A university robotics group needs a quadcopter research drone. It flies to a marked pad, finds the marker with a downward camera and lands on it without a pilot. Students build, crash and repair these aircraft, so a damaged arm must come off with hand tools and without tearing any bonded joint. Flights are indoors, or outdoors on dry days in light wind. The flight controller's motion sensors must be kept from the rotors' vibration. Cost matters, but less than repair: a middle-priced product.

The group's workshop solders and does light bench work. Outside firms offer machining, sheet work, moulding, casting, composites, most kinds of printing and circuit boards, and hobby dealers sell flight parts.

The group already owns these units, which must fit:

| Unit | Interface |
|---|---|
| Battery | 11.1 V, 4.2 Ah, 300 g, 135 x 43 x 25 mm, XT60 and balance plug |
| Flight controller, Pixhawk 2.4.8 | 81.5 x 50 x 15.5 mm |
| Computer, Raspberry Pi 4B | 85 x 56 mm, holes on 58 x 49 mm |
| Telemetry radio | 56 x 26 x 10.7 mm |
| USB camera | 38 mm square, holes on 34 mm |

| Target | Limit |
|---|---|
| Yearly number | 10 |
| Payload, under the middle | 0.2 kg |
| Mass ready to fly, without payload | 1.5 kg at most |
| Full thrust over loaded weight | 1.7 at least |
| Hover with payload, a fifth of the charge kept | 8 min at least |
| Space with propellers turning | 650 x 650 x 150 mm |
| Hard landing, on any one foot | 95 N upward |
| Normal touchdown, loaded | 0.5 m/s, only the feet touch |
| Plugging into the computer | 35 N sideways, 45 N down |
| Battery disconnection | by hand, outside the propeller discs |

## Design

**1. What the brief loads.** I size lift for the mass limit plus payload, 1.7 kg or 16.7 N. A thrust ratio of 1.7 then needs 28.4 N, or 7.1 N a rotor. The arms are sized by landing: 95 N on one foot is over ten times a rotor's thrust.

**2. Rotors that lift 1.7 kg inside 650 mm.** A 10 x 4.5 propeller gives 7.2 N at 7,500 rpm for 0.11 N m. An A2212 motor of 1,000 rpm/V makes 0.0095 N m/A, so that is 11.6 A, inside its 13 A burst rating but over its steady 10 A. Full throttle is for bursts only. Hover with payload needs about 0.056 N m.

- An 8 inch propeller gives at most 6.5 N, even at the motor's no-load 11,100 rpm: a ratio of 1.55.
- A 12 inch one reaches the motor's 0.12 N m at about 5,000 rpm and 6.5 N: a ratio of 1.57.
- Six 10 inch rotors need a circle about 800 mm across.

So there are four, driven directly. Neighbours turn opposite ways. Each propeller sits on a bought collet adapter. Its nut is tightened to 0.8 N m, over six times the motor's peak, with threadlocker.

**3. A 450 mm diagonal, so that the battery plug stays outside the discs.** Neighbouring motors are 318 mm apart, which leaves 64 mm between discs. The battery's XT60 hangs under the nose, its middle 141 mm from the nearest rotor axis against a blade radius of 127, and its nearest corner 127.7. On a 380 mm diagonal the middle would be at 108 mm, and the plug itself would lie under a blade. When the plug moves forward onto a boom, as the last table asks, the 64 mm let boom and leads pass between the discs; a 380 mm diagonal would leave 15 mm.

**4. Pack in the middle, electronics above it.** Two plates 36 mm apart hold the arm roots, with the pack between them. Hung below the lower plate, which is 29 mm up, a 25 mm pack would leave 4 mm to the ground. The bay is 50 mm wide between the arms' posts and 29 mm high over its pad. The pack slides in from the front to a foam stop that sets the balance. The protection board hangs under the nose and the camera under the tail. The flight controller sits on the upper plate, with the computer above it.

A second strap holds the payload. It runs over the pack and down through the lower plate's side windows, whose inner edges are 73 mm apart. The load lies on the pack's own strap, 26.4 mm above the ground, and on two foam pads level with it; on that 15 mm strap alone it would rock. The second strap's lap takes 3 mm and touchdown 10, which leaves 13 for the load. The camera bracket behind it limits its length to 75. The load covers the lap of the pack's strap, so it comes off before the pack.

**5. Arms that are also the landing gear.** Feet under the motors stand on a square of about 346 mm. Legs at the hub would give a much narrower stance and crowd the camera and battery plug. The price is that landing bends the arm.

- Each arm is two rails, 3.5 mm thick over most of their depth, joined by a lattice on top. They are 22 mm deep at 99 mm from the centre.
- There the moment is 95 x (244.5 - 99) = 13,800 N mm, and the rails alone give 2 x 3.5 x 22²/6 = 565 mm³: 24 MPa, against 48 for plain PA12.
- Rails 15 mm deep would see 53 MPa and break.
- Their undersides rise at 4 degrees toward the motor, as the moment falls.

At the root the moment becomes a couple: 95 x 189.5 / 36 = 500 N, pulling on the lower plate and pushing on the upper. Two screws below and four above hold each arm, in brass inserts.

**6. Nylon powder for 40 arms a year.** A mould doesn't pay at that number. Filament printing would build either the foot or the lattice across its layers. Tubes would need separate feet, motor seats and clamps. Sintering makes arm, seat and foot in one piece, lying on its back so that the rails run along the layers. The computer bridge goes in the same build.

**7. The lower plate carries the current.** Four motors at 13 A draw 52 A. The lower plate is a circuit board with 3 oz copper on each side, plus on top and minus below, so no branching harness is needed. The path is battery, 60 A XT60, protection board (minus only), second XT60, 90 A power module, plate. Heavy leads are 14 AWG and those to the 30 A speed controllers 18 AWG. The controllers lie under the arms in the propellers' wash. A 5 V regulator feeds the computer.

**8. Keeping rotor shake from the sensors.** From hover to full throttle the rotors turn at 83 to 125 Hz. The flight controller's cradle stands on four silicone balls of 0.5 N/mm. With 56 g on them, √(2000/0.056)/2π gives a bounce of 30 Hz. Rocking is estimated at 49 Hz, still below the rotors. An arm's sideways mode is estimated at 82 Hz, close to hover speed, so each propeller is balanced to 0.15 g mm, which is 0.04 N at that speed.

**9. An arm change that tears no tape.** The mount plate stays stuck to the frame, and its holes and scallops let every arm screw past. One takes off the bridge with computer and radio, unbuttons the cradle, parts the connectors in the way, draws any lead out of the arm's root, cuts the ties and undoes what remains of the arm's six screws.

**Making**

- Arms: sintered PA12, painted. Bridge: sintered PA12, dyed black.
- Lower plate: FR4 circuit board. Upper, mount and cradle plates: bare FR4, routed.
- Camera bracket: 5052 aluminium, laser cut, drilled and tapped.
- Pads and battery stop: adhesive foam, laser cut.
- Bought: motors, propellers, adapters, speed controllers, dampers, receiver, power module, regulator, protection board, connectors, screws, inserts and ties.

**Assembly**

1. Set the inserts in the arms, screw on the motors and tie on the speed controllers.
2. Solder the leads to the lower plate and lacquer the joints. Screw on the arms, with the camera bracket under the inner rear pair of screws.
3. Fit camera, pads, power module, regulator, receiver and protection board.
4. Screw on the upper plate, then fit the damped mount and flight controller.
5. Stick the radio on the bridge, screw the bridge down and screw on the computer.
6. Join the leads, slide in the battery and strap it, then put the payload's strap round both. Mate the XT60 before the balance plug.
7. Calibrate without propellers. Part the XT60, then the balance plug, and fit the balanced propellers.

**Check against the brief**

| Target | Verdict |
|---|---|
| 10 a year | Met: no part made for it needs a mould or die |
| Units owned | Met: the 43 x 25 pack has a bay of 50 x 29, the 15.5 high flight controller 22.7 under the deck and the 10.7 high radio 11.9; the holes for computer and camera are on 58 x 49 and 34 |
| Payload 0.2 kg | Met for lift, and for fastening a flat load of up to 73 x 75 x 13 mm; missed for room, as 0.2 kg in that space is 2.8 g/cm³, about as dense as aluminium, and a bulkier load doesn't fit above the ground. Feet 15 mm longer would leave 28 mm for the load, or 1.3 g/cm³, and make the aircraft about 149 high, so near the limit that the jumper leads must then lie lower; such feet would also fold sooner, so their length is to be worked out with their stiffness |
| 1.5 kg | Met by estimate as modelled, about 1.3 kg; that leaves 0.2 kg for longer, stiffer feet, stiffer arms and the plug's boom, and is to be weighed with them |
| Thrust ratio 1.7 | Met as modelled: 28.8 / (1.5 x 9.81) = 1.96; at the mass limit 28.8 / (1.7 x 9.81) = 1.73, so the thrust is to be measured |
| Hover 8 min | To be tested: 16 A empty, about 20 A loaded; 4.2 x 0.8 x 60 / 20 = 10 min; at the mass limit 20 x (1.7 / 1.5)^1.5 = 24 A, which leaves 8.4 min |
| 650 x 650 x 150 mm | Met: 572 x 572, and about 134 high at the jumper leads |
| 95 N on one foot | Arm rails met at 24 MPa of 48; missed on a slippery floor, where a foot folds at an estimated 63 N; lattice, foot, inserts and bridge to be tested |
| 0.5 m/s touchdown | To be tested: the arms should give about 5.5 mm of the 10 under the battery plug |
| 45 N down on the computer | Deck ribs met: 45 x 9.75 / (2 x 2 x 5²/6) = 26 MPa of 48; pier to be tested |
| 35 N sideways | To be tested |
| Battery disconnection | The plug breaks both poles, but lies outside the discs by only 0.7 mm, which build tolerances can use up; not met for the hand, which from the front can pass under a blade, so the rotors must be still. The plug must move to the discs' front edge on a light boom above the pack's way in, so that the hand stays clear; the boom's crash strength and the longer leads' effect on balance and speed controllers are to be worked out |
| Arm change | Met: six screws an arm, all within a screwdriver's reach with tape and solder left whole |
| Vibration | To be tested: rocking at an estimated 49 Hz would still pass about half of the shake at 83 Hz, as 1 / ((83/49)² - 1) = 0.5; stiffer arms could also lift their sideways mode from 82 Hz into the rotors' 83 to 125, so it is to be worked out with their sizes |
| Dry use | Met; the boards and motors are open, so no rain |
| Landing on the marker, also in light wind | Not shown: the camera looks straight down, but the landing software is to be worked out, with the lens 62 mm behind the middle, and flown |
| Middle price | Not shown: parts and outside work are to be priced |

Weak spots, all open until changed or tested:

- The 95 N count on the sole's grip. On a slippery floor a foot is estimated to fold at 63 N, and a hard landing with drift can lay one over. Foot and arm together must be stiff enough to carry 95 N without grip, as a thicker foot alone leaves the arm free to twist; the sizes are to be worked out, and add mass.
- At 1 m/s the battery plug is estimated to just touch the ground; its boom must hold it higher.
- A landing on one foot racks the bridge to an estimated 35 MPa, a margin of 1.4.
- The worst lattice corner has an estimated margin of 1.5.

The model that follows has neither the stiffer feet and arms, nor the longer feet that the payload needs, nor the moved plug. All three hold up its release.

design.py (build123d, millimetres) builds the pieces and their assembly, and ends with product, the parts list, where each made piece names the folder of its shop programs. Its other words: bodies: what moves as one, the first standing still; joins: how the copies of a body hold; joints: a tree, each at 0 in the pose drawn; cables: drawn only; order: each copy with the way it comes from, and how far; show: about six seconds of the product at work; in_place: wound, tied or threaded where it sits; yearly: how many are made in a year; spec: the ratings, loads, sizes and flows of such a product; drives: what moves each axis; tools: tool points with their payload; balances: it walks, flies, swims or balances. Part 1 of 4:

FILE: design.py
"""Quadcopter research drone: a 450 mm X frame with a flight controller and a companion computer."""

import math
from collections import namedtuple

from build123d import *


ON_BASE = (Align.CENTER, Align.CENTER, Align.MIN)
ON_TOP = (Align.CENTER, Align.CENTER, Align.MAX)
SIDES = (1, -1)
FLIP = Rot(180, 0, 0)
DRAFT, LEAD_IN = 1, 0.3
DRILL_POINT = 1 / math.tan(math.radians(118 / 2))  # depth of a drill's point, in radii

# ---- Layout. The nose is -y, so the aircraft's own right is -x; a spin of 1 is anticlockwise from above
MOTOR_R = 225
Rotor = namedtuple("Rotor", "arm_angle spin output blade_angle vent_angle nut_angle tie_r tie_side")
ROTORS = {  # output: the flight controller's main output, as its quad X mixer numbers the motors; tie_side: where the tie's head lies, 0 for two on top
    "rear left": Rotor(45, 1, 2, 40, 8, 50, 132, 1),
    "rear right": Rotor(135, -1, 4, 13, 45, 105, 141, 1),
    "front right": Rotor(225, 1, 1, 57, 45, 25, 123, -1),
    "front left": Rotor(315, -1, 3, 87, 55, 170, 128, 0),
}
ARM_ANGLES = [rotor.arm_angle for rotor in ROTORS.values()]

# ---- Arm: x runs out from the middle of the aircraft, z up from the floor
# Arms and bridge are sintered from plain PA12 powder; the rails are deep enough for a hard landing on one foot in that grade
ARM_TOP = 68  # the feet keep all that hangs under the plate 10 off the ground
ROOT_Z = ARM_TOP - 1  # seat of the upper plate
ARM_BEVEL, RIB_BLEND = 38, 0.4
LATTICE_Z = ARM_TOP - 7  # underside of the ribs and of the motor seat
TRUSS_Z, RAIL_RISE = ARM_TOP - 22, 4  # underside of the rails at the arch, and the angle at which it rises toward the seat
RAIL_END = 220  # beside the last bay the rails run out into the seat, and end here
SEAT_Z = ARM_TOP - 3  # floor on which the motor stands
PLATE_GAP = 36
POST_Z = ROOT_Z - PLATE_GAP
TONGUE_R, TONGUE_HALF, TONGUE_CORNER = 31, 12, 4  # inner end of the root
ROOT_R, ROOT_HALF = 61, 15
ROOT_T = 5.5  # leaves 29 above the battery's pad
ROOT_END, ROOT_BLEND = 73, 2
SHOULDER_R = 49
WAIST_R, WAIST_HALF = 155, 12
TIP_RADIUS = 20
ARCH_R, ARCH_Z = 99, POST_Z + 8  # the rails sweep down to the posts
POST_R0, POST_R1, POST_INNER = 50.5, 60, 7
RAIL, RIB, WINDOW_CORNER = 3, 2, 1
LOWER_RAIL = 3.5  # under a ledge, level with the motor's seat
CENTRE_NODES = [83.5, 106, 130, 154, 179, 204]
SIDE_NODES = [73, 95, 118, 142, 166.5, 192]
WEB_R = 200  # from here on the last bay has a floor
SEAT_RADIUS, SEAT_RING = 17.3, 1.8
SEAT_RIBS, SEAT_RIB_R, SEAT_RIB_H = 6, 14.5, 2
SEAT_VENTS = [(90, 13.7, 9.5, 6.5), (-90, 13.7, 9.5, 6.5), (27, 14.5, 7, 4.4), (-27, 14.5, 7, 4.4)]  # angle, radius, length, width
SHAFT_RELIEF_D, SHAFT_RELIEF_H = 8, 2
OVAL_R, OVAL_L, OVAL_W = 45.5, 18, 12  # wire opening
OUTER_SCREW, INNER_SCREW = (55, 11), (35.5, 7.5)  # along and across the arm
INSERT_HOLE, INSERT_L, INSERT_DEPTH = 3.5, 5, 6.5  # the stock M2.5 heat-set insert's hole is d + 1; its larger knurl melts into the wall
FOOT_TOP, FOOT_SOLE, FOOT_T, SOLE_T, FOOT_CORNER = (208, 244), (241, 248), 6.5, 4, 3
FOOT_BLEND = 10  # where its inner edge meets the seat
HEAD_WAY_D = 6.5  # DIN 974 for M3: flutes in the foot's sides let the motor screws' heads past
FOOT_WINDOWS = [[(217, 55), (239.5, 55), (240.5, 41), (224.5, 41)], [(227, 36), (240.5, 36), (241.5, 20), (236, 20)]]
MOTOR_HOLES = [(8, 45), (9.5, 135), (8, 225), (9.5, 315)]  # radius, angle: the 16 x 19 pattern of 22 mm motors
M3_CLEAR, M2_5_CLEAR, M2_5_COARSE, M2_CLEAR = 3.4, 2.9, 3.1, 2.2  # ISO 273; coarse where a piece spans two arms
ACCESS_D = 5.8  # lets a frame screw and its driver past what is stuck to the upper plate

# ---- Frame plates
PLATE_T = 1.6
LOWER_Z, UPPER_TOP = POST_Z - PLATE_T, ROOT_Z + PLATE_T
TAB_END, TAB_HALF, TAB_ROOT, TAB_CHAMFER = 90.5, 28, 61, 5
LOBE_X, LOBE_HALF = 57, 32
TAB_SLOT_X, TAB_SLOT_Y, TAB_SLOT_L, TAB_SLOT_W = 17, 70, 29, 4
END_WINDOW_Y, END_WINDOW = 45.5, (38, 12)
SIDE_WINDOW_X, SIDE_WINDOW = 42, (11, 33)
POST_WINDOW_R, POST_WINDOW = 52, (11, 10)
MIDDLE_SLOTS, MIDDLE_SLOT_W = [(-22.5, 18), (0, 18), (22.5, 18)], 2.4  # x, length: for the battery's strap
ROUTED_CORNER = 2
ESC_PAD_AT, ESC_PAD = [(31, 27.5), (37, 21.5)], 6  # solder pads, behind the posts that guide the battery
FEED_PAD_X, FEED_PAD_Y, FEED_PAD = -32, 11, (7, 10)
TAP_PAD_X, TAP_PAD_Y, TAP_PAD = (-53, -47), 20.5, 4  # for the regulator
FEED_HOLE, ESC_HOLE, TAP_HOLE = 2.8, 1.8, 1.2  # for wires of 14, 18 and 22 AWG
UPPER_CORNER_R, UPPER_CORNER_HALF, UPPER_WAIST = 60.8, 15, 45.5
UPPER_BORE = 22
UPPER_SLOTS = [(18.5, 22, 8), (34, 24, 4.5)]  # distance, length, width
UPPER_OVAL = (17, 9)
UPPER_HOLES, UPPER_HOLE_D = [(27, 0), (20.5, 45)], 3  # radius, angle

# ---- Propeller 10 x 4.5, bought with its bore ring: 7.2 N and 0.11 N m at 7,500 rpm; z = 0 is the middle of the hub
# Each is balanced with its bore ring on a mandrel, to 0.15 g mm, by scraping the back of the heavier blade
HUB_D, HUB_H, HUB_BORE = 13.5, 8, 6
BORE_CHAMFER = 0.5
RING_D, RING_SEAT = 8, 3
RING_H, RING_BORE = RING_SEAT - 0.3, 5.1  # short of its seat, so that the washer bears on the hub
RING_PRESS, RING_RIBS, RING_RIB_W, RING_RIB_H = 0.08, 8, 1.4, 0.2
BLADE_LAND = 0.8  # blunt leading and trailing edges
BLADE = [  # radius; leading edge y, z; trailing edge y, z; thickness; camber
    (4.5, 4.6, 1.4, -4, -1.4, 4, 0),
    (10, 5.8, 1.9, -3.6, -2, 3.6, 0.2),
    (16, 7.1, 2.2, -3.1, -2.5, 3.2, 0.4),
    (23, 8.4, 2.4, -3.4, -3.2, 2.9, 0.6),
    (31, 9.7, 2.5, -5.7, -4.2, 2.6, 0.8),
    (40, 11, 2.5, -9.4, -4.9, 2.4, 1),
    (50, 11.9, 2.4, -12, -4.8, 2.2, 1.1),
    (62, 12.5, 2.1, -12.8, -4.3, 2, 1.1),
    (76, 12.3, 1.7, -12.7, -3.7, 1.8, 1.1),
    (91, 11.3, 1.2, -11.4, -3, 1.6, 1),
    (105, 9.4, 0.7, -9.3, -2.3, 1.4, 0.8),
    (116, 7.3, 0.3, -7.2, -1.7, 1.3, 0.6),
    (123, 5.6, 0.1, -5.7, -1.3, 1.2, 0.4),
    (127, 3.2, -0.2, -4.6, -1.1, 1.1, 0.3),
]
CHORD_STEPS = [0, 0.04, 0.12, 0.25, 0.4, 0.6, 0.8, 1]

# ---- Propeller adapter, bought with the motor; heights from the foot of the collet
SHAFT_D = 3.17
COLLET_Z = SEAT_Z + 30
COLLET_D, COLLET_LAND, COLLET_CONE_H, COLLET_L = 7.2, 0.5, 4, 18.5
COLLET_BORE, COLLET_DEPTH = 3.175, 10.5  # 1/8 inch
SLIT_W, SLIT_DEPTH = 0.6, 8
STEM_D, STEM_PITCH, STEM_THREAD_Z, STEM_CHAMFER = 5, 0.8, 11, 0.6  # M5
STEM_CLEAR = 5.2
WASHER_Z, WASHER_H, WASHER_D, WASHER_FOOT_D, WASHER_RIM = 1, 3.5, 12, 8.5, 1
PROP_Z = COLLET_Z + WASHER_Z + WASHER_H + HUB_H / 2
NUT_Z = PROP_Z + HUB_H / 2
NUT_FLANGE_D, NUT_FLANGE_H, NUT_D, NUT_BARREL_H, NUT_H = 12.5, 1.2, 10, 4, 14
NUT_TIP_D, NUT_OGIVE_R = 3.6, 22
NUT_THREAD, NUT_DRILL = 7.2, 8.6
TOMMY_D, TOMMY_Z = 2, 11.2  # for a hardened bar, which tightens the nut to 0.8 N m, over six times the motor's peak

# ---- Damped mount of the flight controller
THICK_TAPE, THIN_TAPE, BATTERY_PAD_T = 3, 1, 1.5
MOUNT_T = PLATE_T
DAMPER_X, DAMPER_Y, DAMPER_HOLE = 25.5, 41, 6
DAMPER_GAP, DAMPER_BELLY, DAMPER_FLANGE_D, DAMPER_FLANGE_H, DAMPER_BORE = 6, 10.5, 8.5, 2, 3
DAMPER_WALL, DAMPER_SHOULDER = 0.6, 6.8
MOUNT_Z = UPPER_TOP + THICK_TAPE
CRADLE_Z = MOUNT_Z + MOUNT_T + DAMPER_GAP
MOUNT_BODY, MOUNT_EAR = (44, 70), 7.5
CRADLE_BODY, CRADLE_EAR = (42, 68), 6
EAR_ROOT, EAR_BLEND = (14, 26), 5
MOUNT_WINDOW = (20, 44)
CRADLE_SLOT_Y, CRADLE_SLOT = 29, (18, 3.5)
CRADLE_VENT_X, CRADLE_VENT_PITCH, CRADLE_VENT_R, CRADLE_VENT_CORNER = 14.5, 14, 6.5, 1.3

# ---- Computer bridge: a deck on three legs and a pier, which carries the radio's shelf
DECK_TOP, BRIDGE_WALL = 107, 2.5
DECK_HALF, BRIDGE_BASE_HALF, BRIDGE_CORNER = (42.8, 28.5), (43.5, 38.5), 3
END_GAP_HALF, SIDE_GAP_HALF = (34.5, 26), (28, 25)  # at the foot and under the deck
HAUNCH = 8  # where a leg meets the deck
DECK_WINDOW = (36, 16)
LUG_D, LUG_T = 7, 2.5
PIER_X, PIER_T, PIER_Y, PIER_ARCH = 28, (1.8, 2.5), (-28, -9), (7, 3)  # thickness at foot and deck; an arch spans a frame screw's head
PIER_SCREW, PIER_BOSS_D = (39.5, -12), 7  # driven from below, through the lower plate's side window
SHELF_H, SHELF_X, SHELF_Y, SHELF_LIP = 20.5, (27.5, 54), (-39, 14), 3
DECK_RIB_Y, DECK_RIB_T, DECK_RIB_H = (-21, -27), 2, 2.5  # from the pier out over the radio
DECK_BOSS_D, DECK_BOSS_H = (7, 6), 3  # at foot and top; each takes an insert, and bears on the bare ring round one of the computer's holes

# ---- Computer: Raspberry Pi 4B, its sockets toward -x
PI_Z, PI_L, PI_W, PI_T = DECK_TOP + DECK_BOSS_H, 85, 56, 1.5
PI_HOLES = [(x, y) for x in (39, -19) for y in (24.5, -24.5)]  # 58 x 49
PI_HOLE_D = 2.7
SMALL_HEAD, SMALL_SLOT, PI_SCREW_L = (3.5, 1.5), (0.5, 0.75), 6  # DIN 920 M2.5, black: the heads stay inside the gold rings

# ---- Camera bracket
BRACKET_T, BRACKET_BAR, BRACKET_HALF, BRACKET_END, BRACKET_WINDOW = 2.5, 12, 21.5, 84, (24, 20)
CAMERA_Y, CAMERA_PITCH, CAMERA_SIZE, CAMERA_SPACER = 62, 34, 38, 1
LENS_W, LENS_H = 8.5, 5.5
CAMERA_HOLES = [(sx * CAMERA_PITCH / 2, CAMERA_Y + sy * CAMERA_PITCH / 2) for sx in SIDES for sy in SIDES]

# ---- Adhesive foam pads: width, length, thickness
MOUNT_PAD = (32, 86, THICK_TAPE)
THIN_PAD = (20, 50, THIN_TAPE)
BATTERY_PAD = (42, 112, BATTERY_PAD_T)
MODULE_PAD = (10, 30, THICK_TAPE)
REGULATOR_PAD, REGULATOR_PAD_X = (18, 30, 2 * THICK_TAPE), -56
RADIO_PAD, RADIO_PAD_AT = (23, 51, THIN_TAPE), (42, -12.5)
BATTERY_STOP = (28, 6, 6)  # behind the pack, where it balances the aircraft
LOAD_PAD_Y = 30  # two more module pads, under the lower plate: the payload lies on them and on the battery's strap, which is level with them
PAD_CORNER = 2

# ---- Motor A2212, bought; heights from its mounting face
BELL_D, BASE_FOOT_D, BASE_FLOOR, BASE_H = 27.8, 23, 4.2, 6.5
TUBE_D, TUBE_TOP, TUBE_BORE = 10, 22, 6.6
BEARING_D, BEARING_W = 7.94, 3.57  # R2-5ZZ
BEARING_Z = (2, TUBE_TOP - BEARING_W)
INNER_RING_D, OUTER_RING_BORE, BALLS = 4.4, 6.8, 7
STATOR_D, STATOR_Z, STATOR_H, TEETH, TOOTH_W, YOKE_D, SHOE_T = 22, 8.5, 12.5, 12, 1.6, 12.8, 0.9
COIL_R, COIL_W, COIL_END = (6.5, 9.7), (3.2, 4.8), 1.6
AIR_GAP, MAGNETS, MAGNET_T, MAGNET_ANGLE = 0.3, 14, 1.6, 20
FLUX_Z, CAP_Z, CAP_RIM, CAP_TOP, CAP_FLAT_D, CAP_T = 7.2, 21.5, 1.5, 26, 21, 2
CAP_BOSS_D, CAP_BOSS_TOP, VENT_D, VENT_R = 8.5, 29.4, 5.2, 7.4
SHAFT_FOOT, SHAFT_TOP, GROOVE_D, CLIP_D, CLIP_T, SHIM_T = 0.4, 40, 2.3, 6, 0.6, 0.2
GRUB_D, GRUB_Z = 2.5, 27.7
SLEEVE_END, SLEEVE_ANGLE, SLEEVE = (-16, -3, 4.8), 235, (6, 3, 5)  # where the leads come out; width, height, length

# ---- Speed controller and bullets, bought
ESC_R, ESC_L, ESC_W, ESC_H, ESC_SKIN = 127, 56, 26, 9, 0.4
ESC_BOARD_T, ESC_LEAD_SIDE = 1.2, 7
BULLET_D, BULLET_NECK, BULLET_L = 5, 3.4, 28
PHASES = {  # for each lead, along, across and up the arm: where its bullet starts, the bullet's heading, and the bow of the blue lead
    "rear left": [((201, -19, 52), -30, (178, -9, 47)), ((204, -12, 51), -33, (180, -2, 49)), ((206, -6, 48), -33, (180, 4, 48))],
    "rear right": [((197, -5, 50), -57, (178, 6, 49)), ((203, -4, 47), -54, (180, 12, 47)), ((208, -5, 53), -46, (181, 16, 48))],
    "front right": [((201, -21, 50), -48, (178, -8, 50)), ((205, -16, 51), -46, (180, -3, 49)), ((208, -11, 51), -44, (182, 2, 49))],
    "front left": [((200, -26, 53), -17, (180, -12, 48)), ((204, -15, 51), -24, (180, -4, 50)), ((209, -9, 48), -22, (182, -1, 47))],
}

# ---- Flight controller, buzzer, radio, receiver, power module, bought
FC_Z, FC_SIZE, FC_CORNER, CASE_WALL = CRADLE_Z + MOUNT_T + THIN_TAPE, (50, 81.5, 15.5), 7, 1.2
FC_HEEL = 2.5  # radius of the lower edges
SEAM, FC_SEAM_Z, RADIO_SEAM_Z = 0.4, 3.6, 2  # between lid and bottom
FC_TOP = FC_Z + FC_SIZE[2]
FC_BOARD_Z, FC_SOCKET_W = 6, 3.4
FC_SOCKETS = [(-14, -34, 9.5), (-13, -26.5, 12), (14, -34, 6), (13, -26.5, 7), (-14, -17, 9.5), (14, -17, 9.5),
              (-14, -8, 9.5), (14, -8, 9.5), (-14, 1, 9.5), (14, 1, 7), (14, 9, 4.5)]  # x, y, length
FC_SCREWS, FC_SCREW_HEAD = [(sx * 21, sy * 29.5) for sx in SIDES for sy in SIDES], (1.5, 0.9)
FC_LAMP, FC_USB_Y, FC_USB_Z = (0, -29), -11, 8.8
HEADER_PITCH, HEADER_PIN = 2.54, 0.64
RAIL_WAYS, RAIL_DEPTH, RAIL_Z, SERVO_PLUG_L = 16, 6, 8, 15  # the Pixhawk's rail, from +x: RC IN, S.BUS, MAIN OUT 8 down to 1, AUX OUT 6 down to 1
SERVO_X = [HEADER_PITCH * way for way in (-1.5, -0.5, 0.5, 1.5, 7.5)]  # MAIN OUT 1 to 4, in the middle of the rail; RC IN
BUZZER_AT, BUZZER_D, BUZZER_H = (-1, 27), 28, 5.5
RADIO_AT, RADIO_SIZE, RADIO_STEP = (42.5, -12), (26, 56, 10.7), (3, 11)
RADIO_SOCKET_Y = -22.5
RADIO_LAMPS = [(4.5, y) for y in (21.5, 23.7, 25.9)]
RADIO_Z = UPPER_TOP + SHELF_H + THIN_TAPE
AERIAL_X, AERIAL_KNUCKLE, AERIAL_ANGLE, AERIAL_L = 7.5, 25, 198, 77
RECEIVER_AT, RECEIVER_SIZE = (53, 0), (21, 40, 14)
POWER_AT, POWER_SIZE = (-55, -3), (22, 38, 9)  # under the regulator
MODULE_Z, MODULE_PAD_X = POST_Z + THICK_TAPE, 52
DIPOLES = [(225, 1, 50), (45, -1, 57)]  # the receiver's aerials: arm, side, inner end
DIPOLE_L, DIPOLE_D, DIPOLE_BULB, DIPOLE_Z, DIPOLE_TIE_R = 51, 3, (4.6, 24), ARM_TOP - 4, 86

# ---- Step-down regulator, a bare bought board that is taped onto the power module, outboard of the upper plate; its parts: x, y, length, width, height
REGULATOR_AT, REGULATOR_SIZE = (-59, -2.5), (24, 42)
REGULATOR_Z = MODULE_Z + POWER_SIZE[2] + REGULATOR_PAD[2]
REGULATOR_TOP = REGULATOR_Z + PLATE_T
CHOKE, CHOKE_CORNER = (-6.3, -7.8, 9.5, 9.5, 6.5), 1
REGULATOR_CHIPS = [(5.5, -3.5, 10, 9, 4.4), (1, -16, 5, 3, 2.2), (-6, 4, 3, 5, 2.2), *[(x, -18.8, 1.2, 1.6, 0.9) for x in (-8.5, -6, -3.5)]]  # converter, diodes, resistors
REGULATOR_CANS, CAN_D, CAN_H, CAN_BASE = [(0.5, 7), (5, 16)], 8, 10, (8.3, 8.3, 2)  # the first under the tape, the second behind it
REGULATOR_IN, REGULATOR_OUT, WIRE_LAND = [(9.5, -18.5), (6, -16)], [(5.3, -11.5), (9.5, -11.5)], (2.6, 1)  # plus, then minus; diameter and height of the solder
REGULATOR_HOLES, REGULATOR_HOLE_D, REGULATOR_RING_D = [(-8.6, -15.7), (-5.7, -15.7)], 1, 2
TAPE_T = 0.3
TAPE_FOLDS = {  # at each y, the x and the height over the board of three creases; the tape stands up over the capacitor
    -5: [(-66, 4), (-58.5, 4.6), (-48.4, 4.6)],
    1: [(-66, 6.5), (-60.5, 10.2), (-55.5, 10.2)],
    5: [(-62.7, 10.1), (-58.5, 12), (-54.3, 10.1)],
    9: [(-62.5, 10.1), (-58.5, 10.5), (-52, 10.1)],
}
BUFFER_AT, BUFFER_H, BUFFER_TAB = (-43, 0), 12, (1.6, 2.4, 0.4)  # capacitor across the 5 V lead, on the upper plate

# ---- Battery, protection board and plugs, bought
BATTERY_Y, BATTERY_SIZE, BATTERY_SKIN = -1.5, (43, 135, 25), 0.5
BATTERY_Z = POST_Z + BATTERY_PAD_T
BATTERY_SPOUT = [(19, -63, 15, 12, 17), (31, -66.5, 15, 6, 11)]  # the sleeve flares over the leads: x, y, height of the middle; length, height
STRAP_W, STRAP_T = 15, 1.5
BMS_Y, BMS_SIZE, BMS_STRIP, SINK_T, FET_T = -80, (70, 48), 7, 1.5, 2.3
BMS_TOP = LOWER_Z - THIN_TAPE
FILM_Y, FILM_L, FILM_T = -72, 32, 0.1  # between the upper heat sink and the plate
BMS_BOARD_Z = BMS_TOP - FILM_T - SINK_T - FET_T - PLATE_T
BMS_LOW = BMS_BOARD_Z - FET_T - SINK_T
BMS_TIES = [(-63, 0), (-77.5, 180)]  # y, turn
BMS_PADS, BMS_SOCKET_X = [(-23, 11), (-6, 11), (8, 8)], 22  # x, width: battery minus, load minus, charger minus; the board has no plus land
LAND_T, POTTING_X, POTTING_H = 0.4, (-31, 14), 5  # silicone over the lands on the underside and the ends of their leads
HEAVY_D, STUB_D, PIGTAIL_RISE = 3.5, 4, (-0.7, -0.25, 0.65)  # 14 AWG; the sleeved charging lead; how the pigtail's minus comes up to its land
TIE_BASE_AT, TIE_BASE, TIE_SADDLE = (4, -90.5), (12.5, 12.5, 1), (6, 6, 3)  # holds the pigtail between its connector and its solder joint
PIGTAIL_Z = BMS_LOW - TIE_SADDLE[2] - HEAVY_D / 2
BMS_PAD_HOLE, BMS_PROBE_X = 2.2, (31, 33.5)
XT60, XT60_NOSE, XT60_PITCH = (12, 16, 8), 4, 7.2  # each half of a mated pair
XT60_PLACES = [  # middle, heading and roll: battery, main feed, regulator
    ((37, -88, PIGTAIL_Z), 22, 0),  # on the protection board's pigtail, half under the board
    ((-66, -62, 31), 270, 180),
    ((-73, 12, 63), 60, 0),
]
CUP_WELL = 2  # the plug's solder cups stand in wells
CUP_SLEEVE_D, CUP_SLEEVE_L = 4.8, (12, 25)
BALANCE_AT, BALANCE_ANGLE, BALANCE_SIZE = (-25, -117, 47), 245, (11, 13, 6)
TIE_T, TIE_W, SMALL_TIE_W, TIE_HEAD = 1, 3.6, 2.5, (4.2, 3.2)
SPLICE_AT, JOINT_L = (-45, 50, 81), 8
TAPE_JOINTS = [((62, -38, 111), (0, 0, 1)), ((9, -128, 23), (0, -1, 0))]  # middle and axis: radio wires, spare lead
PLUS_SPLICE_AT, PLUS_SPLICE_WAY = (-57, -112, 24), (1, 0.12, -0.1)
PLUS_SPLICE = [(0, 5.5), (3, 7.5), (9, 7), (14, 5.5), (19, 6.2), (25, 5), (28, 4)]  # distance and diameter
FERRITE_AT, FERRITE_WAY, FERRITE = (-80, 27, 78), (0.45, 0.6, -0.7), (13, 16, 2)  # on the camera's cable: diameter, length, bevel
CAMERA_LEAD_D = 3.2

CARD, CARD_HOLDER = (15, 11, 0.8), (12, 13, 1.6)  # microSD
PI_CARD_X, FC_CARD_Y = 36, -32

# ---- Parts on the computer: x, y, length, width, height
PI_USB_Y, PI_USB_X, PI_USB_SIZE, PI_PORT_Z = (19, 1), -45.5, (17.5, 13.5, 16), (4, 12.3)
PI_ETHERNET = (-34.8, -17.8, 21.4, 16, 13.5)
PI_USB_C, PI_HDMI_X = (31.3, 25.8, 9, 7.4, 3.2), (16.5, 3)
PI_CANS = [(13.3, -4.5, 15, 15, 1.2), (13.3, -4.5, 12, 12, 2.4), (30.5, -14, 10.5, 12.5, 1.8)]
PI_CHIPS = [(-2.5, -4.5, 10, 14.5, 1), (-17, 3.5, 8, 8, 1), (-16.5, -10.5, 6, 6, 1), (32.5, 16, 5, 5, 1), (-25, 15, 3, 5, 2), (-11.5, 21.8, 7, 12.4, 6),
            (-4, 16.5, 2.5, 22, 5.5), (39.5, 0.5, 2.5, 22, 5.5), (-19, -18.4, 5, 5, 2.5), (10, -24.5, 50.8, 5, 2.5), (-28, -7.7, 4, 3, 1), (9.8, 24.5, 2.5, 2.5, 1),
            *[(x, y, 2.2, 2.6, 1.2) for x, y in ((21, 18), (19.5, 14), (23, 14), (28, 18.5), (28, 12.5), (37.5, 19), (37.5, 14), (35, 10), (-18, 19), (-14, 11.5),
                (-9, 12), (-18, 14.5))]]
PI_IVORY = [(-2, 16.5, 1.5, 19, 4.5), (37.5, 0.5, 1.5, 19, 4.5), (-19, 10.5, 3.2, 2.5, 0.8), (-19.5, -5, 1.5, 2, 0.8), (-15.5, -5, 1.5, 2, 0.8),
    (-6, -13.2, 2.5, 1.3, 0.8), (-9.5, -2.5, 1.3, 2.5, 0.8), (41.3, 20, 1, 2, 0.6), (41.3, 16.5, 1, 2, 0.6)]
PI_JACK_CLIP, PI_RESET_HOLES = (-11.5, 25.7, 6.4, 4.6, 0.3), [(x, 8.3) for x in (28.5, 31, 33.5)]
PI_RIBBON_WAYS = 15  # contacts of each ribbon socket, 1 apart
PI_HEADER_AT, PI_PIN_H, JUMPER_H = (10, -24.5), 8.5, 14
JUMPER_X = [PI_HEADER_AT[0] + HEADER_PITCH * (k + 5.5) for k in range(4)]
JUMPER_Y = PI_HEADER_AT[1] - HEADER_PITCH / 2
CONTACT_GRIP = 0.02  # of plugs in their sockets
USB_A, USB_C, USB_MICRO = (12, 4.5, 12, 9), (8.25, 2.4, 6.6, 6.2), (6.85, 1.8, 5.5, 4.5)  # plug shells: width, height, length, depth in the socket
BLACK_GRIP, BLUE_GRIP = (16, 8, 20, 12, 6, 7, 5), (16, 8, 18, 11, 5, 9, 8)  # width, height, length; neck's width and length; relief's length and diameter
C_GRIP, MICRO_GRIP = (10, 6, 14, 6, 4, 11, 5), (10, 7, 15, 8, 3, 10, 7)
C_GRIP_SEAMS, C_GRIP_SLOT = (2, 11.5), (23, 3.5, 0.8)  # ends of the metal barrel; slot in the relief: place, length, width


def turned(point, angle):
    """A point turned about the upright axis."""
    c, s = math.cos(math.radians(angle)), math.sin(math.radians(angle))
    return (point[0] * c - point[1] * s, point[0] * s + point[1] * c, *point[2:])


def pair(point):
    """A point and its mirror image across the arm."""
    return [(point[0], side * point[1]) for side in SIDES]


def slope(angle):
    return math.tan(math.radians(angle))


POST_SCREWS = [turned(p, a) for a in ARM_ANGLES for p in pair(OUTER_SCREW)]
TONGUE_SCREWS = [turned(p, a) for a in ARM_ANGLES for p in pair(INNER_SCREW)]
FEED_PADS, TAP_PADS = pair((FEED_PAD_X, FEED_PAD_Y)), [(x, TAP_PAD_Y) for x in TAP_PAD_X]  # plus, then minus
ESC_PADS = [[(sx * x, sy * y) for x, y in ESC_PAD_AT[::sx * sy]] for sx, sy in ((1, 1), (-1, 1), (-1, -1), (1, -1))]
SCREW_NEAR, SCREW_FAR = turned(OUTER_SCREW, 45)
BRIDGE_SCREWS = [(-SCREW_FAR, -SCREW_NEAR), (-SCREW_FAR, SCREW_NEAR), (SCREW_FAR, SCREW_NEAR)]
BRACKET_SCREWS = [(side * SCREW_NEAR, SCREW_FAR) for side in SIDES]
DAMPERS = [(sx * DAMPER_X, sy * DAMPER_Y) for sx in SIDES for sy in SIDES]


# ================================================================ Arm


FLARE_R = ((MOTOR_R - WAIST_R) ** 2 - TIP_RADIUS**2 + WAIST_HALF**2) / (2 * (TIP_RADIUS - WAIST_HALF))  # from the waist, touching the tip's circle

FLARE_OFF = (WAIST_R - ROOT_R, WAIST_HALF + FLARE_R - ROOT_HALF)
RAIL_LEAN = math.asin(FLARE_R / math.hypot(*FLARE_OFF)) - math.atan2(FLARE_OFF[1], FLARE_OFF[0])  # the straight rail touches the flare
FLARE_START = WAIST_R - FLARE_R * math.sin(RAIL_LEAN)


def arm_half(r):
    """Half the arm's width at a distance from the middle."""
    if r < FLARE_START:
        return ROOT_HALF - (r - ROOT_R) * math.tan(RAIL_LEAN)
    return WAIST_HALF + FLARE_R - math.sqrt(FLARE_R**2 - (r - WAIST_R) ** 2)


def arm_plan(inset=0):
    """The arm from above, without the tongue at its root."""
    touch_r = MOTOR_R - (MOTOR_R - WAIST_R) * TIP_RADIUS / (TIP_RADIUS + FLARE_R)
    start, touch = ((r, arm_half(r)) for r in (FLARE_START, touch_r))
    with BuildSketch() as plan:
        with BuildLine() as edge:
            Polyline((SHOULDER_R, 0), (SHOULDER_R, ROOT_HALF), (ROOT_R, ROOT_HALF), start)
            RadiusArc(start, touch, -FLARE_R)
            RadiusArc(touch, (MOTOR_R + TIP_RADIUS, 0), TIP_RADIUS)
            mirror(edge.line, about=Plane.XZ)
        make_face()
        if inset:
            offset(amount=-inset, kind=Kind.INTERSECTION)
    return plan.sketch


def drafted(sketch, z_from, z_to, angle=DRAFT):
    """Each face of a plan, raised or sunk from one height to another, and narrowing on the way."""
    faces = [face if face.normal_at().Z > 0 else -face for face in sketch.faces()]
    solids = [Solid.extrude_taper(face, (0, 0, abs(z_to - z_from)), angle) for face in faces]
    return [Pos(0, 0, z_from) * (solid if solid.center().Z * (z_to - z_from) > 0 else solid.mirror(Plane.XY)) for solid in solids]


def truss_bays(rail):
    """The openings between rails, centre rib and diagonals: the open ones, and the last two, which have a floor."""
    nodes = [node for side_r, centre_r in zip(SIDE_NODES, CENTRE_NODES) for node in ((side_r, arm_half(side_r) - RAIL / 2), (centre_r, 0))]
    with BuildSketch() as bays:
        add(arm_plan(rail))
        with Locations((ROOT_END, 0)):
            Rectangle(ROOT_END, 4 * TIP_RADIUS, align=(Align.MAX, Align.CENTER), mode=Mode.SUBTRACT)
        with Locations((MOTOR_R, 0)):
            Circle(SEAT_RADIUS + SEAT_RING, mode=Mode.SUBTRACT)
        Rectangle(2 * MOTOR_R, RIB, mode=Mode.SUBTRACT)
        for side in SIDES:
            for (r0, t0), (r1, t1) in zip(nodes, nodes[1:]):
                with Locations(((r0 + r1) / 2, side * (t0 + t1) / 2)):
                    Rectangle(math.hypot(r1 - r0, t1 - t0) + RIB, RIB, side * math.degrees(math.atan2(t1 - t0, r1 - r0)), mode=Mode.SUBTRACT)
    with BuildSketch() as rounded:
        for bay in bays.faces():
            core = bay.outer_wire().offset_2d(-WINDOW_CORNER, kind=Kind.INTERSECTION)
            add(Face(core.offset_2d(WINDOW_CORNER)))
    floored = [bay for bay in rounded.faces() if bay.bounding_box().max.X > CENTRE_NODES[-1] + RIB]
    return [bay for bay in rounded.faces() if bay not in floored], floored


def rail_z(r):
    """Underside of the rails at a distance from the middle."""
    return TRUSS_Z + (r - ARCH_R) * slope(RAIL_RISE)


def arm_blank():
    """Root, posts and rails, with the slab from which lattice and seat are cut."""
    tip, under_root = MOTOR_R + 2 * TIP_RADIUS, ROOT_Z - ROOT_T
    with BuildSketch() as plan:
        add(arm_plan())
        with Locations((TONGUE_R, 0)):
            RectangleRounded(ROOT_R - TONGUE_R, 2 * TONGUE_HALF, TONGUE_CORNER, align=(Align.MIN, Align.CENTER))
        fillet(plan.vertices().filter_by(lambda v: abs(v.X - SHOULDER_R) < 0.1 and abs(v.Y) > ROOT_HALF - 0.1), ROUTED_CORNER)
    with BuildSketch() as crown:
        add(arm_plan())
        Rectangle(2 * ROOT_R, 4 * TIP_RADIUS, mode=Mode.SUBTRACT)
    with BuildSketch() as channel:  # between the rails, and narrower between the posts
        add(arm_plan(LOWER_RAIL))
        Rectangle(2 * ROOT_R, 4 * TIP_RADIUS, mode=Mode.SUBTRACT)
        Rectangle(2 * ROOT_END, 2 * POST_INNER)
        fillet(channel.vertices().filter_by(lambda v: abs(v.X - ROOT_R) < 0.1), ROOT_BLEND)
    with BuildSketch() as root:
        add(channel.sketch)
        Rectangle(2 * (ROOT_END - RIB), 4 * TIP_RADIUS, mode=Mode.INTERSECT)
    with BuildPart() as arm:
        with BuildSketch(Plane.XY.offset(POST_Z)):
            add(plan.sketch)
        extrude(amount=PLATE_GAP)
        with BuildSketch(Plane.XZ) as side:
            with BuildLine():
                Polyline((POST_R1, ARCH_Z), (POST_R1, POST_Z), (POST_R0, POST_Z), (POST_R0, under_root), (0, under_root), (0, ARM_TOP),
                         (tip, ARM_TOP), (tip, LATTICE_Z), (RAIL_END, LATTICE_Z), (WEB_R, rail_z(WEB_R)), (ARCH_R, TRUSS_Z))
                TangentArc((ARCH_R, TRUSS_Z), (POST_R1, ARCH_Z), tangent=(-1, -slope(RAIL_RISE)))
            make_face()
            fillet(side.vertices().filter_by(lambda v: v.X < ROOT_R and POST_Z < v.Y < ROOT_Z and v.X > 0), ROOT_BLEND)
        extrude(amount=2 * TIP_RADIUS, both=True, mode=Mode.INTERSECT)
        for sketch, ceiling in ((channel.sketch, LATTICE_Z), (root.sketch, under_root)):
            extrude(sketch, amount=ceiling, dir=(0, 0, 1), mode=Mode.SUBTRACT)
        add(drafted(crown.sketch, ROOT_Z, ARM_TOP, ARM_BEVEL))
    return arm.part


def arm_foot():
    """The blade under the motor seat that the aircraft stands on."""
    with BuildPart() as foot:
        with BuildSketch(Plane.XZ) as side:
            Polygon((FOOT_SOLE[0], 0), (FOOT_SOLE[1], 0), (FOOT_TOP[1], LATTICE_Z), (FOOT_TOP[1], SEAT_Z), (WEB_R, SEAT_Z), (WEB_R, LATTICE_Z),
                    (FOOT_TOP[0], LATTICE_Z), align=None)
            fillet(side.vertices().group_by(Axis.Y)[0], FOOT_CORNER)
            fillet(side.vertices().sort_by_distance((FOOT_TOP[0], LATTICE_Z, 0))[0], FOOT_BLEND)
        extrude(amount=FOOT_T, both=True)
        with BuildSketch(Plane.YZ):
            Polygon((-SOLE_T / 2, 0), (SOLE_T / 2, 0), (FOOT_T / 2, LATTICE_Z), (-FOOT_T / 2, LATTICE_Z), align=None)
        extrude(amount=2 * MOTOR_R, mode=Mode.INTERSECT)
        with BuildSketch(Plane.XZ) as windows:
            for corners in FOOT_WINDOWS:
                Polygon(*corners[::-1], align=None)
            fillet(windows.vertices(), ROOT_BLEND)
        extrude(amount=FOOT_T, both=True, mode=Mode.SUBTRACT)
        with Locations((MOTOR_R, 0)):
            with Locations(*[turned((radius, 0), angle) for radius, angle in MOTOR_HOLES]):
                Cylinder(HEAD_WAY_D / 2, LATTICE_Z, align=ON_BASE, mode=Mode.SUBTRACT)
    return foot.part


def make_arm():
    (bays, floored), under_ledge = truss_bays(RAIL), truss_bays(LOWER_RAIL)[0]
    with BuildSketch() as mouths:  # the ribs' upper edges are broken
        for face in bays + floored:
            add(Face(face.outer_wire().offset_2d(RIB_BLEND)))
    with BuildSketch() as corners:  # the open corner of the floored bays
        add(floored)
        Rectangle(2 * WEB_R, 4 * TIP_RADIUS, mode=Mode.INTERSECT)
        offset(amount=RAIL - LOWER_RAIL, kind=Kind.INTERSECTION)
    with BuildPart() as arm:
        add(arm_blank())
        with BuildSketch(Plane.XY.offset(SEAT_Z)):
            add(bays + floored)
            with Locations((MOTOR_R, 0)):
                Circle(SEAT_RADIUS)
        extrude(amount=ARM_TOP - SEAT_Z, mode=Mode.SUBTRACT)
        add(drafted(mouths.sketch, ARM_TOP, ARM_TOP - 1.6 * RIB_BLEND, ARM_BEVEL), mode=Mode.SUBTRACT)
        with BuildSketch(Plane.XY.offset(SEAT_Z)):
            with Locations((MOTOR_R, 0)):
                with PolarLocations(SEAT_RIB_R, SEAT_RIBS):
                    SlotOverall(SEAT_RADIUS + SEAT_RING - SEAT_RIB_R - RIB_BLEND, RIB, align=(Align.MIN, Align.CENTER))
        extrude(amount=SEAT_RIB_H)
        with BuildSketch(Plane.XY.offset(LATTICE_Z)):
            add(under_ledge)
            add(corners.sketch)
            for angle, radius, length, width in SEAT_VENTS:
                with Locations(Pos(MOTOR_R, 0) * Rot(0, 0, angle) * Pos(radius, 0)):
                    SlotOverall(length, width, 90)
            with Locations((OVAL_R, 0)):
                SlotOverall(OVAL_L, OVAL_W)
        extrude(amount=ARM_TOP - LATTICE_Z, mode=Mode.SUBTRACT)
        with Locations((MOTOR_R, 0, SEAT_Z)):
            Cylinder(SHAFT_RELIEF_D / 2, SHAFT_RELIEF_H, align=ON_TOP, mode=Mode.SUBTRACT)
            with Locations(*[turned((radius, 0), angle) for radius, angle in MOTOR_HOLES]):
                Hole(M3_CLEAR / 2, SEAT_Z - LATTICE_Z)
        with Locations(*[(*p, ROOT_Z) for p in pair(INNER_SCREW) + pair(OUTER_SCREW)], *[Pos(*p, POST_Z) * FLIP for p in pair(OUTER_SCREW)]):
            CounterSinkHole(INSERT_HOLE / 2, INSERT_HOLE / 2 + LEAD_IN, INSERT_DEPTH, 90)
        add(arm_foot())
    return arm.part


# ================================================================ Frame plates


def lower_plate_plan():
    """Outline and routed openings, without the drilled holes."""
    quarter = [(LOBE_X, LOBE_HALF), (TAB_HALF, TAB_ROOT), (TAB_HALF, TAB_END - TAB_CHAMFER), (TAB_HALF - TAB_CHAMFER, TAB_END)]
    half = quarter + [(-x, y) for x, y in reversed(quarter)]
    with BuildSketch() as plan:
        Polygon(*half, *[(-x, -y) for x, y in half], align=None)
        fillet(plan.vertices(), ROUTED_CORNER)
        with GridLocations(2 * TAB_SLOT_X, 2 * TAB_SLOT_Y, 2, 2):
            SlotOverall(TAB_SLOT_L, TAB_SLOT_W, 90, mode=Mode.SUBTRACT)
        with GridLocations(0, 2 * END_WINDOW_Y, 1, 2):
            RectangleRounded(*END_WINDOW, ROUTED_CORNER, mode=Mode.SUBTRACT)
        with GridLocations(2 * SIDE_WINDOW_X, 0, 2, 1):
            RectangleRounded(*SIDE_WINDOW, ROUTED_CORNER, mode=Mode.SUBTRACT)
        with PolarLocations(POST_WINDOW_R, 4, 45):
            RectangleRounded(*POST_WINDOW, ROUTED_CORNER, mode=Mode.SUBTRACT)
        for x, length in MIDDLE_SLOTS:
            with Locations((x, 0)):
                SlotOverall(length, MIDDLE_SLOT_W, 90, mode=Mode.SUBTRACT)
    return plan.sketch


def make_lower_plate():
    with BuildPart() as plate:
        extrude(lower_plate_plan(), amount=PLATE_T)
        for places, d in ((POST_SCREWS, M2_5_CLEAR), (FEED_PADS, FEED_HOLE), (sum(ESC_PADS, []), ESC_HOLE), (TAP_PADS, TAP_HOLE)):
            with Locations(*places):
                Hole(d / 2)
    return plate.part

def upper_plate_plan():
    """Outline and routed openings, without the drilled holes."""
    with BuildSketch() as plan:
        with BuildLine():
            for angle in ARM_ANGLES:
                left, right = (turned(p, angle) for p in pair((UPPER_CORNER_R, UPPER_CORNER_HALF)))
                Line(right, left)
                ThreePointArc(left, turned((UPPER_WAIST, 0), angle + 45), turned((UPPER_CORNER_R, -UPPER_CORNER_HALF), angle + 90))
        make_face()
        fillet(plan.vertices(), ROUTED_CORNER)
        Circle(UPPER_BORE / 2, mode=Mode.SUBTRACT)
        for distance, length, width in UPPER_SLOTS:
            with PolarLocations(distance, 4):
                SlotOverall(length, width, 90, mode=Mode.SUBTRACT)
        with PolarLocations(OVAL_R, 4, 45):
            SlotOverall(*UPPER_OVAL, mode=Mode.SUBTRACT)
    return plan.sketch


def make_upper_plate():
    with BuildPart() as plate:
        extrude(upper_plate_plan(), amount=PLATE_T)
        with Locations(*POST_SCREWS, *TONGUE_SCREWS, PIER_SCREW):
            Hole(M2_5_CLEAR / 2)
        for radius, angle in UPPER_HOLES:
            with PolarLocations(radius, 4, angle):
                Hole(UPPER_HOLE_D / 2)
    return plate.part


# ================================================================ Bought: propeller and its adapter


def camber_point(row, step, hand, lift=0):
    """A point of a blade section, at a fraction of the chord; lift is 1 on the back of the blade and -1 on its face."""
    radius, lead_y, lead_z, trail_y, trail_z, thickness, camber = row
    fullness = 2.6 * math.sqrt(step) * (1 - step) if lift else 0
    z = lead_z + (trail_z - lead_z) * step + 4 * camber * step * (1 - step)
    return Vector(radius, hand * (lead_y + (trail_y - lead_y) * step), z + lift * (BLADE_LAND + (thickness - BLADE_LAND) * fullness) / 2)


def blade_section(row, hand):
    back, face = ([camber_point(row, step, hand, lift) for step in CHORD_STEPS] for lift in SIDES)
    return Face(Wire([Edge.make_spline(back, parameters=CHORD_STEPS), Edge.make_line(back[-1], face[-1]),
                      Edge.make_spline(face, parameters=CHORD_STEPS), Edge.make_line(face[0], back[0])]))


def propeller(hand):
    with BuildPart() as blade:
        loft([blade_section(row, hand) for row in BLADE])
    with BuildPart() as prop:
        with BuildSketch(Plane.XZ):
            rim = HUB_D / 2 - slope(DRAFT) * HUB_H / 2
            Polygon((0, -HUB_H / 2), (rim, -HUB_H / 2), (HUB_D / 2, 0), (rim, HUB_H / 2), (0, HUB_H / 2), align=None)
        revolve(axis=Axis.Z)
        with PolarLocations(0, 2):
            add(blade.part)
        Cylinder(HUB_BORE / 2, HUB_H, mode=Mode.SUBTRACT)
        with Locations((0, 0, -HUB_H / 2)):
            Cylinder(RING_D / 2, RING_SEAT, align=ON_BASE, mode=Mode.SUBTRACT)
            Cone(RING_D / 2 + LEAD_IN, RING_D / 2, LEAD_IN, align=ON_BASE, mode=Mode.SUBTRACT)
        with Locations((0, 0, HUB_H / 2)):
            Cone(HUB_BORE / 2, HUB_BORE / 2 + BORE_CHAMFER, BORE_CHAMFER, align=ON_TOP, mode=Mode.SUBTRACT)
    return prop.part


def make_anticlockwise_propeller():
    return propeller(1)


def make_clockwise_propeller():
    return propeller(-1)


def make_bore_ring():
    """Centres the hub on the stem. Its ribs hold it in the hub until the drive washer shuts it in."""
    with BuildPart() as bush:
        Cylinder((RING_D + RING_PRESS) / 2, RING_H, align=ON_BASE)
        chamfer(bush.edges().filter_by(GeomType.CIRCLE).sort_by(Axis.Z)[-1], LEAD_IN)
        with BuildSketch():
            Circle(RING_D / 2 - RING_RIB_H)
            with PolarLocations(RING_D / 2, RING_RIBS):
                Rectangle(2, RING_RIB_W)
        extrude(amount=RING_H, mode=Mode.INTERSECT)
        Hole(RING_BORE / 2)
    return bush.part


def cone_d(z):
    """Diameter of the collet's cone at a height above its foot."""
    return COLLET_D - (COLLET_D - STEM_D) * (z - COLLET_LAND) / COLLET_CONE_H


def make_collet():
    with BuildPart() as collet:
        with BuildSketch(Plane.XZ):
            Polygon((COLLET_BORE / 2 + LEAD_IN, 0), (COLLET_D / 2, 0), (COLLET_D / 2, COLLET_LAND), (STEM_D / 2, COLLET_LAND + COLLET_CONE_H),
                    (STEM_D / 2, COLLET_L - STEM_CHAMFER), (STEM_D / 2 - STEM_CHAMFER, COLLET_L), (0, COLLET_L),
                    (0, COLLET_DEPTH + COLLET_BORE / 2 * DRILL_POINT), (COLLET_BORE / 2, COLLET_DEPTH), (COLLET_BORE / 2, LEAD_IN), align=None)
        revolve(axis=Axis.Z)
        with PolarLocations(0, 2, angular_range=180):
            Box(2 * COLLET_D, SLIT_W, SLIT_DEPTH, align=ON_BASE, mode=Mode.SUBTRACT)
    return collet.part


WASHER_MOUTH = cone_d(WASHER_Z)
WASHER_CONE_H = COLLET_CONE_H * (WASHER_MOUTH - STEM_CLEAR) / (COLLET_D - STEM_D)


def make_drive_washer():
    with BuildPart() as washer:
        with BuildSketch(Plane.XZ):
            Polygon((WASHER_MOUTH / 2, 0), (WASHER_FOOT_D / 2, 0), (WASHER_D / 2, WASHER_H - WASHER_RIM), (WASHER_D / 2, WASHER_H),
                    (STEM_CLEAR / 2, WASHER_H), (STEM_CLEAR / 2, WASHER_CONE_H), align=None)
        revolve(axis=Axis.Z)
    return washer.part


def make_spinner_nut():
    core = (STEM_D - STEM_PITCH) / 2
    with BuildPart() as nut:
        with BuildSketch(Plane.XZ):
            with BuildLine():
                Polyline((NUT_TIP_D / 2, NUT_H), (0, NUT_H), (0, NUT_DRILL + core * DRILL_POINT), (core, NUT_DRILL), (core, NUT_THREAD), (STEM_D / 2, NUT_THREAD),
                         (STEM_D / 2, LEAD_IN), (STEM_D / 2 + LEAD_IN, 0), (NUT_FLANGE_D / 2, 0), (NUT_FLANGE_D / 2, NUT_FLANGE_H), (NUT_D / 2, NUT_FLANGE_H),
                         (NUT_D / 2, NUT_BARREL_H))
                RadiusArc((NUT_D / 2, NUT_BARREL_H), (NUT_TIP_D / 2, NUT_H), -NUT_OGIVE_R)
            make_face()
        revolve(axis=Axis.Z)
        with Locations((0, 0, TOMMY_Z)):
            Cylinder(TOMMY_D / 2, NUT_D, rotation=(90, 0, 0), mode=Mode.SUBTRACT)
    return nut.part


# ================================================================ Damped mount, bridge, bracket, pads


def eared_plan(body, ear):
    """A mount plate's outline: a body with an ear for each damper."""
    with BuildSketch() as plan:
        RectangleRounded(*body, EAR_BLEND)
        for x, y in DAMPERS:
            root = (math.copysign(EAR_ROOT[0], x), math.copysign(EAR_ROOT[1], y))
            SlotCenterPoint(((root[0] + x) / 2, (root[1] + y) / 2), (x, y), 2 * ear)
        fillet(plan.vertices().filter_by(lambda v: abs(abs(v.X) - body[0] / 2) < 0.01 or abs(abs(v.Y) - body[1] / 2) < 0.01), EAR_BLEND)
    return plan.sketch


def make_mount_plate():
    """It stays stuck down when an arm is changed: with the cradle unbuttoned, every frame screw passes it."""
    with BuildPart() as plate:
        extrude(eared_plan(MOUNT_BODY, MOUNT_EAR), amount=MOUNT_T)
        with BuildSketch():
            RectangleRounded(*MOUNT_WINDOW, EAR_BLEND)
            with Locations(*[(x, y) for x, y in POST_SCREWS + TONGUE_SCREWS if abs(y) > abs(x)]):
                Circle(ACCESS_D / 2)
        extrude(amount=MOUNT_T, mode=Mode.SUBTRACT)
        with Locations(*DAMPERS):
            Hole(DAMPER_HOLE / 2)
    return plate.part


def make_cradle_plate():
    with BuildPart() as plate:
        extrude(eared_plan(CRADLE_BODY, CRADLE_EAR), amount=MOUNT_T)
        with BuildSketch() as vents:
            for side in SIDES:
                for k in (-1, 0, 1):
                    way = side if k else -side
                    with Locations((side * CRADLE_VENT_X + way * CRADLE_VENT_R / 4, k * CRADLE_VENT_PITCH)):
                        RegularPolygon(CRADLE_VENT_R, 3, rotation=90 + 90 * way)
            fillet(vents.vertices(), CRADLE_VENT_CORNER)
            with GridLocations(0, 2 * CRADLE_SLOT_Y, 1, 2):
                SlotOverall(*CRADLE_SLOT)
        extrude(amount=MOUNT_T, mode=Mode.SUBTRACT)
        with Locations(*DAMPERS):
            Hole(DAMPER_HOLE / 2)
    return plate.part


DAMPER_SEAT = DAMPER_GAP / 2 + MOUNT_T
DAMPER_H = 2 * (DAMPER_SEAT + DAMPER_FLANGE_H)


def damper_core():
    """The bore, with the hollow of the belly."""
    with BuildPart() as core:
        Cylinder(DAMPER_BORE / 2, DAMPER_H)
        with BuildSketch(Plane.XZ):
            with BuildLine():
                flat, top = DAMPER_SHOULDER / 2 - DAMPER_WALL, DAMPER_GAP / 2 - DAMPER_WALL
                Polyline((flat, top), (0, top), (0, -top), (flat, -top))
                ThreePointArc((flat, -top), (DAMPER_BELLY / 2 - DAMPER_WALL, 0), (flat, top))
            make_face()
        revolve(axis=Axis.Z)
    return core.part


def damper_skin():
    neck, flange, seat, shoulder = DAMPER_HOLE / 2, DAMPER_FLANGE_D / 2, DAMPER_SHOULDER / 2, DAMPER_GAP / 2
    upper = [(seat, shoulder), (neck, shoulder), (neck, DAMPER_SEAT), (flange, DAMPER_SEAT), (flange, DAMPER_H / 2), (0, DAMPER_H / 2)]
    with BuildPart() as damper:
        with BuildSketch(Plane.XZ) as section:
            with BuildLine():
                Polyline(*upper, *[(r, -z) for r, z in reversed(upper)])
                ThreePointArc((seat, -shoulder), (DAMPER_BELLY / 2, 0), (seat, shoulder))
            make_face()
            fillet(section.vertices().filter_by(lambda v: v.X > neck and abs(v.Y) > DAMPER_SEAT + 1), DAMPER_FLANGE_H / 2)
        revolve(axis=Axis.Z)
    return damper.part


def make_damper():
    with BuildPart() as damper:
        add(damper_skin())
        add(damper_core(), mode=Mode.SUBTRACT)
    return damper.part


BRIDGE_H = DECK_TOP - UPPER_TOP


def bridge_roof(inset=0):
    """The hipped block from which the bridge is hollowed; z = 0 is the upper plate."""
    with BuildPart() as roof:
        for plane, low, high, mode in zip((Plane.XZ, Plane.YZ), BRIDGE_BASE_HALF, DECK_HALF, (Mode.ADD, Mode.INTERSECT)):
            with BuildSketch(plane):
                top = high + (low - high) * inset / BRIDGE_H - inset
                Polygon((inset - low, 0), (low - inset, 0), (top, BRIDGE_H - inset), (-top, BRIDGE_H - inset), align=None)
            extrude(amount=PI_W, both=True, mode=mode)
        fillet(roof.edges().filter_by(lambda edge: edge.bounding_box().size.Z > 1), BRIDGE_CORNER - inset)
    return roof.part


def bridge_room():
    """All that is open under the deck."""
    under = BRIDGE_H - BRIDGE_WALL
    with BuildPart() as room:
        Box(PI_L, PI_L, under, align=(Align.MIN, Align.MAX, Align.MIN))  # the radio's corner, where the pier is the fourth leg
        for plane, (low, high) in ((Plane.XZ, END_GAP_HALF), (Plane.YZ, SIDE_GAP_HALF)):
            with BuildSketch(plane) as gap:
                Polygon((-low, 0), (low, 0), (high, under), (-high, under), align=None)
                fillet(gap.vertices().group_by(Axis.Y)[-1], HAUNCH)
            extrude(amount=PI_W, both=True)
        add(bridge_roof(BRIDGE_WALL))
    return room.part


def deck_openings():
    with BuildPart() as openings:
        with BuildSketch(Plane.XY.offset(BRIDGE_H)):
            RectangleRounded(*DECK_WINDOW, 2 * BRIDGE_CORNER)
        extrude(amount=-BRIDGE_WALL)
        with Locations(*[(*p, BRIDGE_H + DECK_BOSS_H) for p in PI_HOLES]):
            Cylinder(INSERT_HOLE / 2, DECK_BOSS_H + BRIDGE_WALL, align=ON_TOP)
            Cone(INSERT_HOLE / 2, INSERT_HOLE / 2 + LEAD_IN, LEAD_IN, align=ON_TOP)
    return openings.part


def bridge_lugs():
    with BuildPart() as lugs:
        with BuildSketch():
            for x, y in BRIDGE_SCREWS:
                wall = (math.copysign(BRIDGE_BASE_HALF[0], x), y + math.copysign(BRIDGE_WALL, y))
                SlotCenterPoint(((wall[0] + x) / 2, (wall[1] + y) / 2), (x, y), LUG_D)
            with Locations(*BRIDGE_SCREWS):
                Circle(M2_5_COARSE / 2, mode=Mode.SUBTRACT)
        extrude(amount=LUG_T)
        add(bridge_roof(), mode=Mode.SUBTRACT)
    return lugs.part


def bridge_hood():
    """The roof with the computer's bosses."""
    with BuildPart() as hood:
        add(bridge_roof())
        with Locations(*[(*p, BRIDGE_H) for p in PI_HOLES]):
            Cone(DECK_BOSS_D[0] / 2, DECK_BOSS_D[1] / 2, DECK_BOSS_H, align=ON_BASE)
    return hood.part


def shelf_block():
    """The shelf and all that lies under it."""
    grow = slope(DRAFT) * SHELF_H
    with BuildSketch() as plan:
        with Locations((sum(SHELF_X) / 2, sum(SHELF_Y) / 2)):
            RectangleRounded(SHELF_X[1] - SHELF_X[0] + 2 * grow, SHELF_Y[1] - SHELF_Y[0] + 2 * grow, BRIDGE_CORNER)
    return drafted(plan.sketch, 0, SHELF_H)[0]


def bridge_pier():
    """A wall from the deck to the upper plate, with the shelf, its ribs and the boss for its screw."""
    under, below, lean = BRIDGE_H - BRIDGE_WALL, SHELF_H - BRIDGE_WALL, slope(DRAFT) * SHELF_H
    (front, rear), (span, rise), head_y = PIER_Y, PIER_ARCH, -min(turned(INNER_SCREW, 45))
    with BuildPart() as wall:
        with BuildSketch(Plane.XZ):
            Polygon((PIER_X - PIER_T[0] / 2, 0), (PIER_X + PIER_T[0] / 2, 0), (PIER_X + PIER_T[1] / 2, under), (PIER_X - PIER_T[1] / 2, under), align=None)
        extrude(amount=PI_W, both=True)
        with BuildSketch(Plane.YZ):
            Polygon((front, 0), (rear, 0), (SHELF_Y[1] - 2 * BRIDGE_CORNER, below), (SHELF_Y[1], below), (SHELF_Y[1] + lean, under), (SHELF_Y[0], under),
                    (SHELF_Y[0], below), (front - lean, below), align=None)
            with Locations((head_y, 0)):
                Trapezoid(span, rise, 85, align=(Align.CENTER, Align.MIN), mode=Mode.SUBTRACT)
        extrude(amount=PI_W, mode=Mode.INTERSECT)
        add(bridge_hood() + shelf_block(), mode=Mode.INTERSECT)
    with BuildSketch() as ribs:
        with Locations(*[(PIER_X, y) for y in DECK_RIB_Y]):
            Rectangle(DECK_HALF[0] - BRIDGE_WALL - PIER_X, DECK_RIB_T, align=(Align.MIN, Align.CENTER))
    with BuildSketch() as lip:
        with Locations((SHELF_X[1] - LEAD_IN, sum(SHELF_Y) / 2)):
            Rectangle(RIB, SHELF_Y[1] - SHELF_Y[0] - 2 * BRIDGE_CORNER, align=(Align.MAX, Align.CENTER))
    with BuildPart() as gusset:
        with BuildSketch(Plane.YZ):
            with Locations((PIER_SCREW[1], 0)):
                Polygon((lean - RIB / 2, 0), (RIB / 2 - lean, 0), (RIB / 2, below), (-RIB / 2, below), align=None)
        extrude(amount=PI_W)
        with BuildSketch(Plane.XZ):
            Polygon((PIER_X, 0), (PIER_SCREW[0], 0), (SHELF_X[1] - 1, below - SHELF_LIP), (SHELF_X[1] - 1, below), (PIER_X, below), align=None)
        extrude(amount=PI_W, both=True, mode=Mode.INTERSECT)
    with BuildPart() as pier:
        add(shelf_block())
        split(bisect_by=Plane.XY.offset(below))
        add([wall.part, gusset.part, *drafted(ribs.sketch, under, under - DECK_RIB_H), *drafted(lip.sketch, below, below - SHELF_LIP)])
        with Locations(PIER_SCREW):
            Cone(PIER_BOSS_D / 2, PIER_BOSS_D / 2 + lean / 2, below, align=ON_BASE)
            Cylinder(INSERT_HOLE / 2, INSERT_DEPTH, align=ON_BASE, mode=Mode.SUBTRACT)
            Cone(INSERT_HOLE / 2 + LEAD_IN, INSERT_HOLE / 2, LEAD_IN, align=ON_BASE, mode=Mode.SUBTRACT)
    return pier.part


def make_computer_bridge():
    with BuildPart() as bridge:
        add(bridge_hood())
        add(bridge_room(), mode=Mode.SUBTRACT)
        add(bridge_pier())
        add(deck_openings(), mode=Mode.SUBTRACT)
        add(bridge_lugs())
    return bridge.part
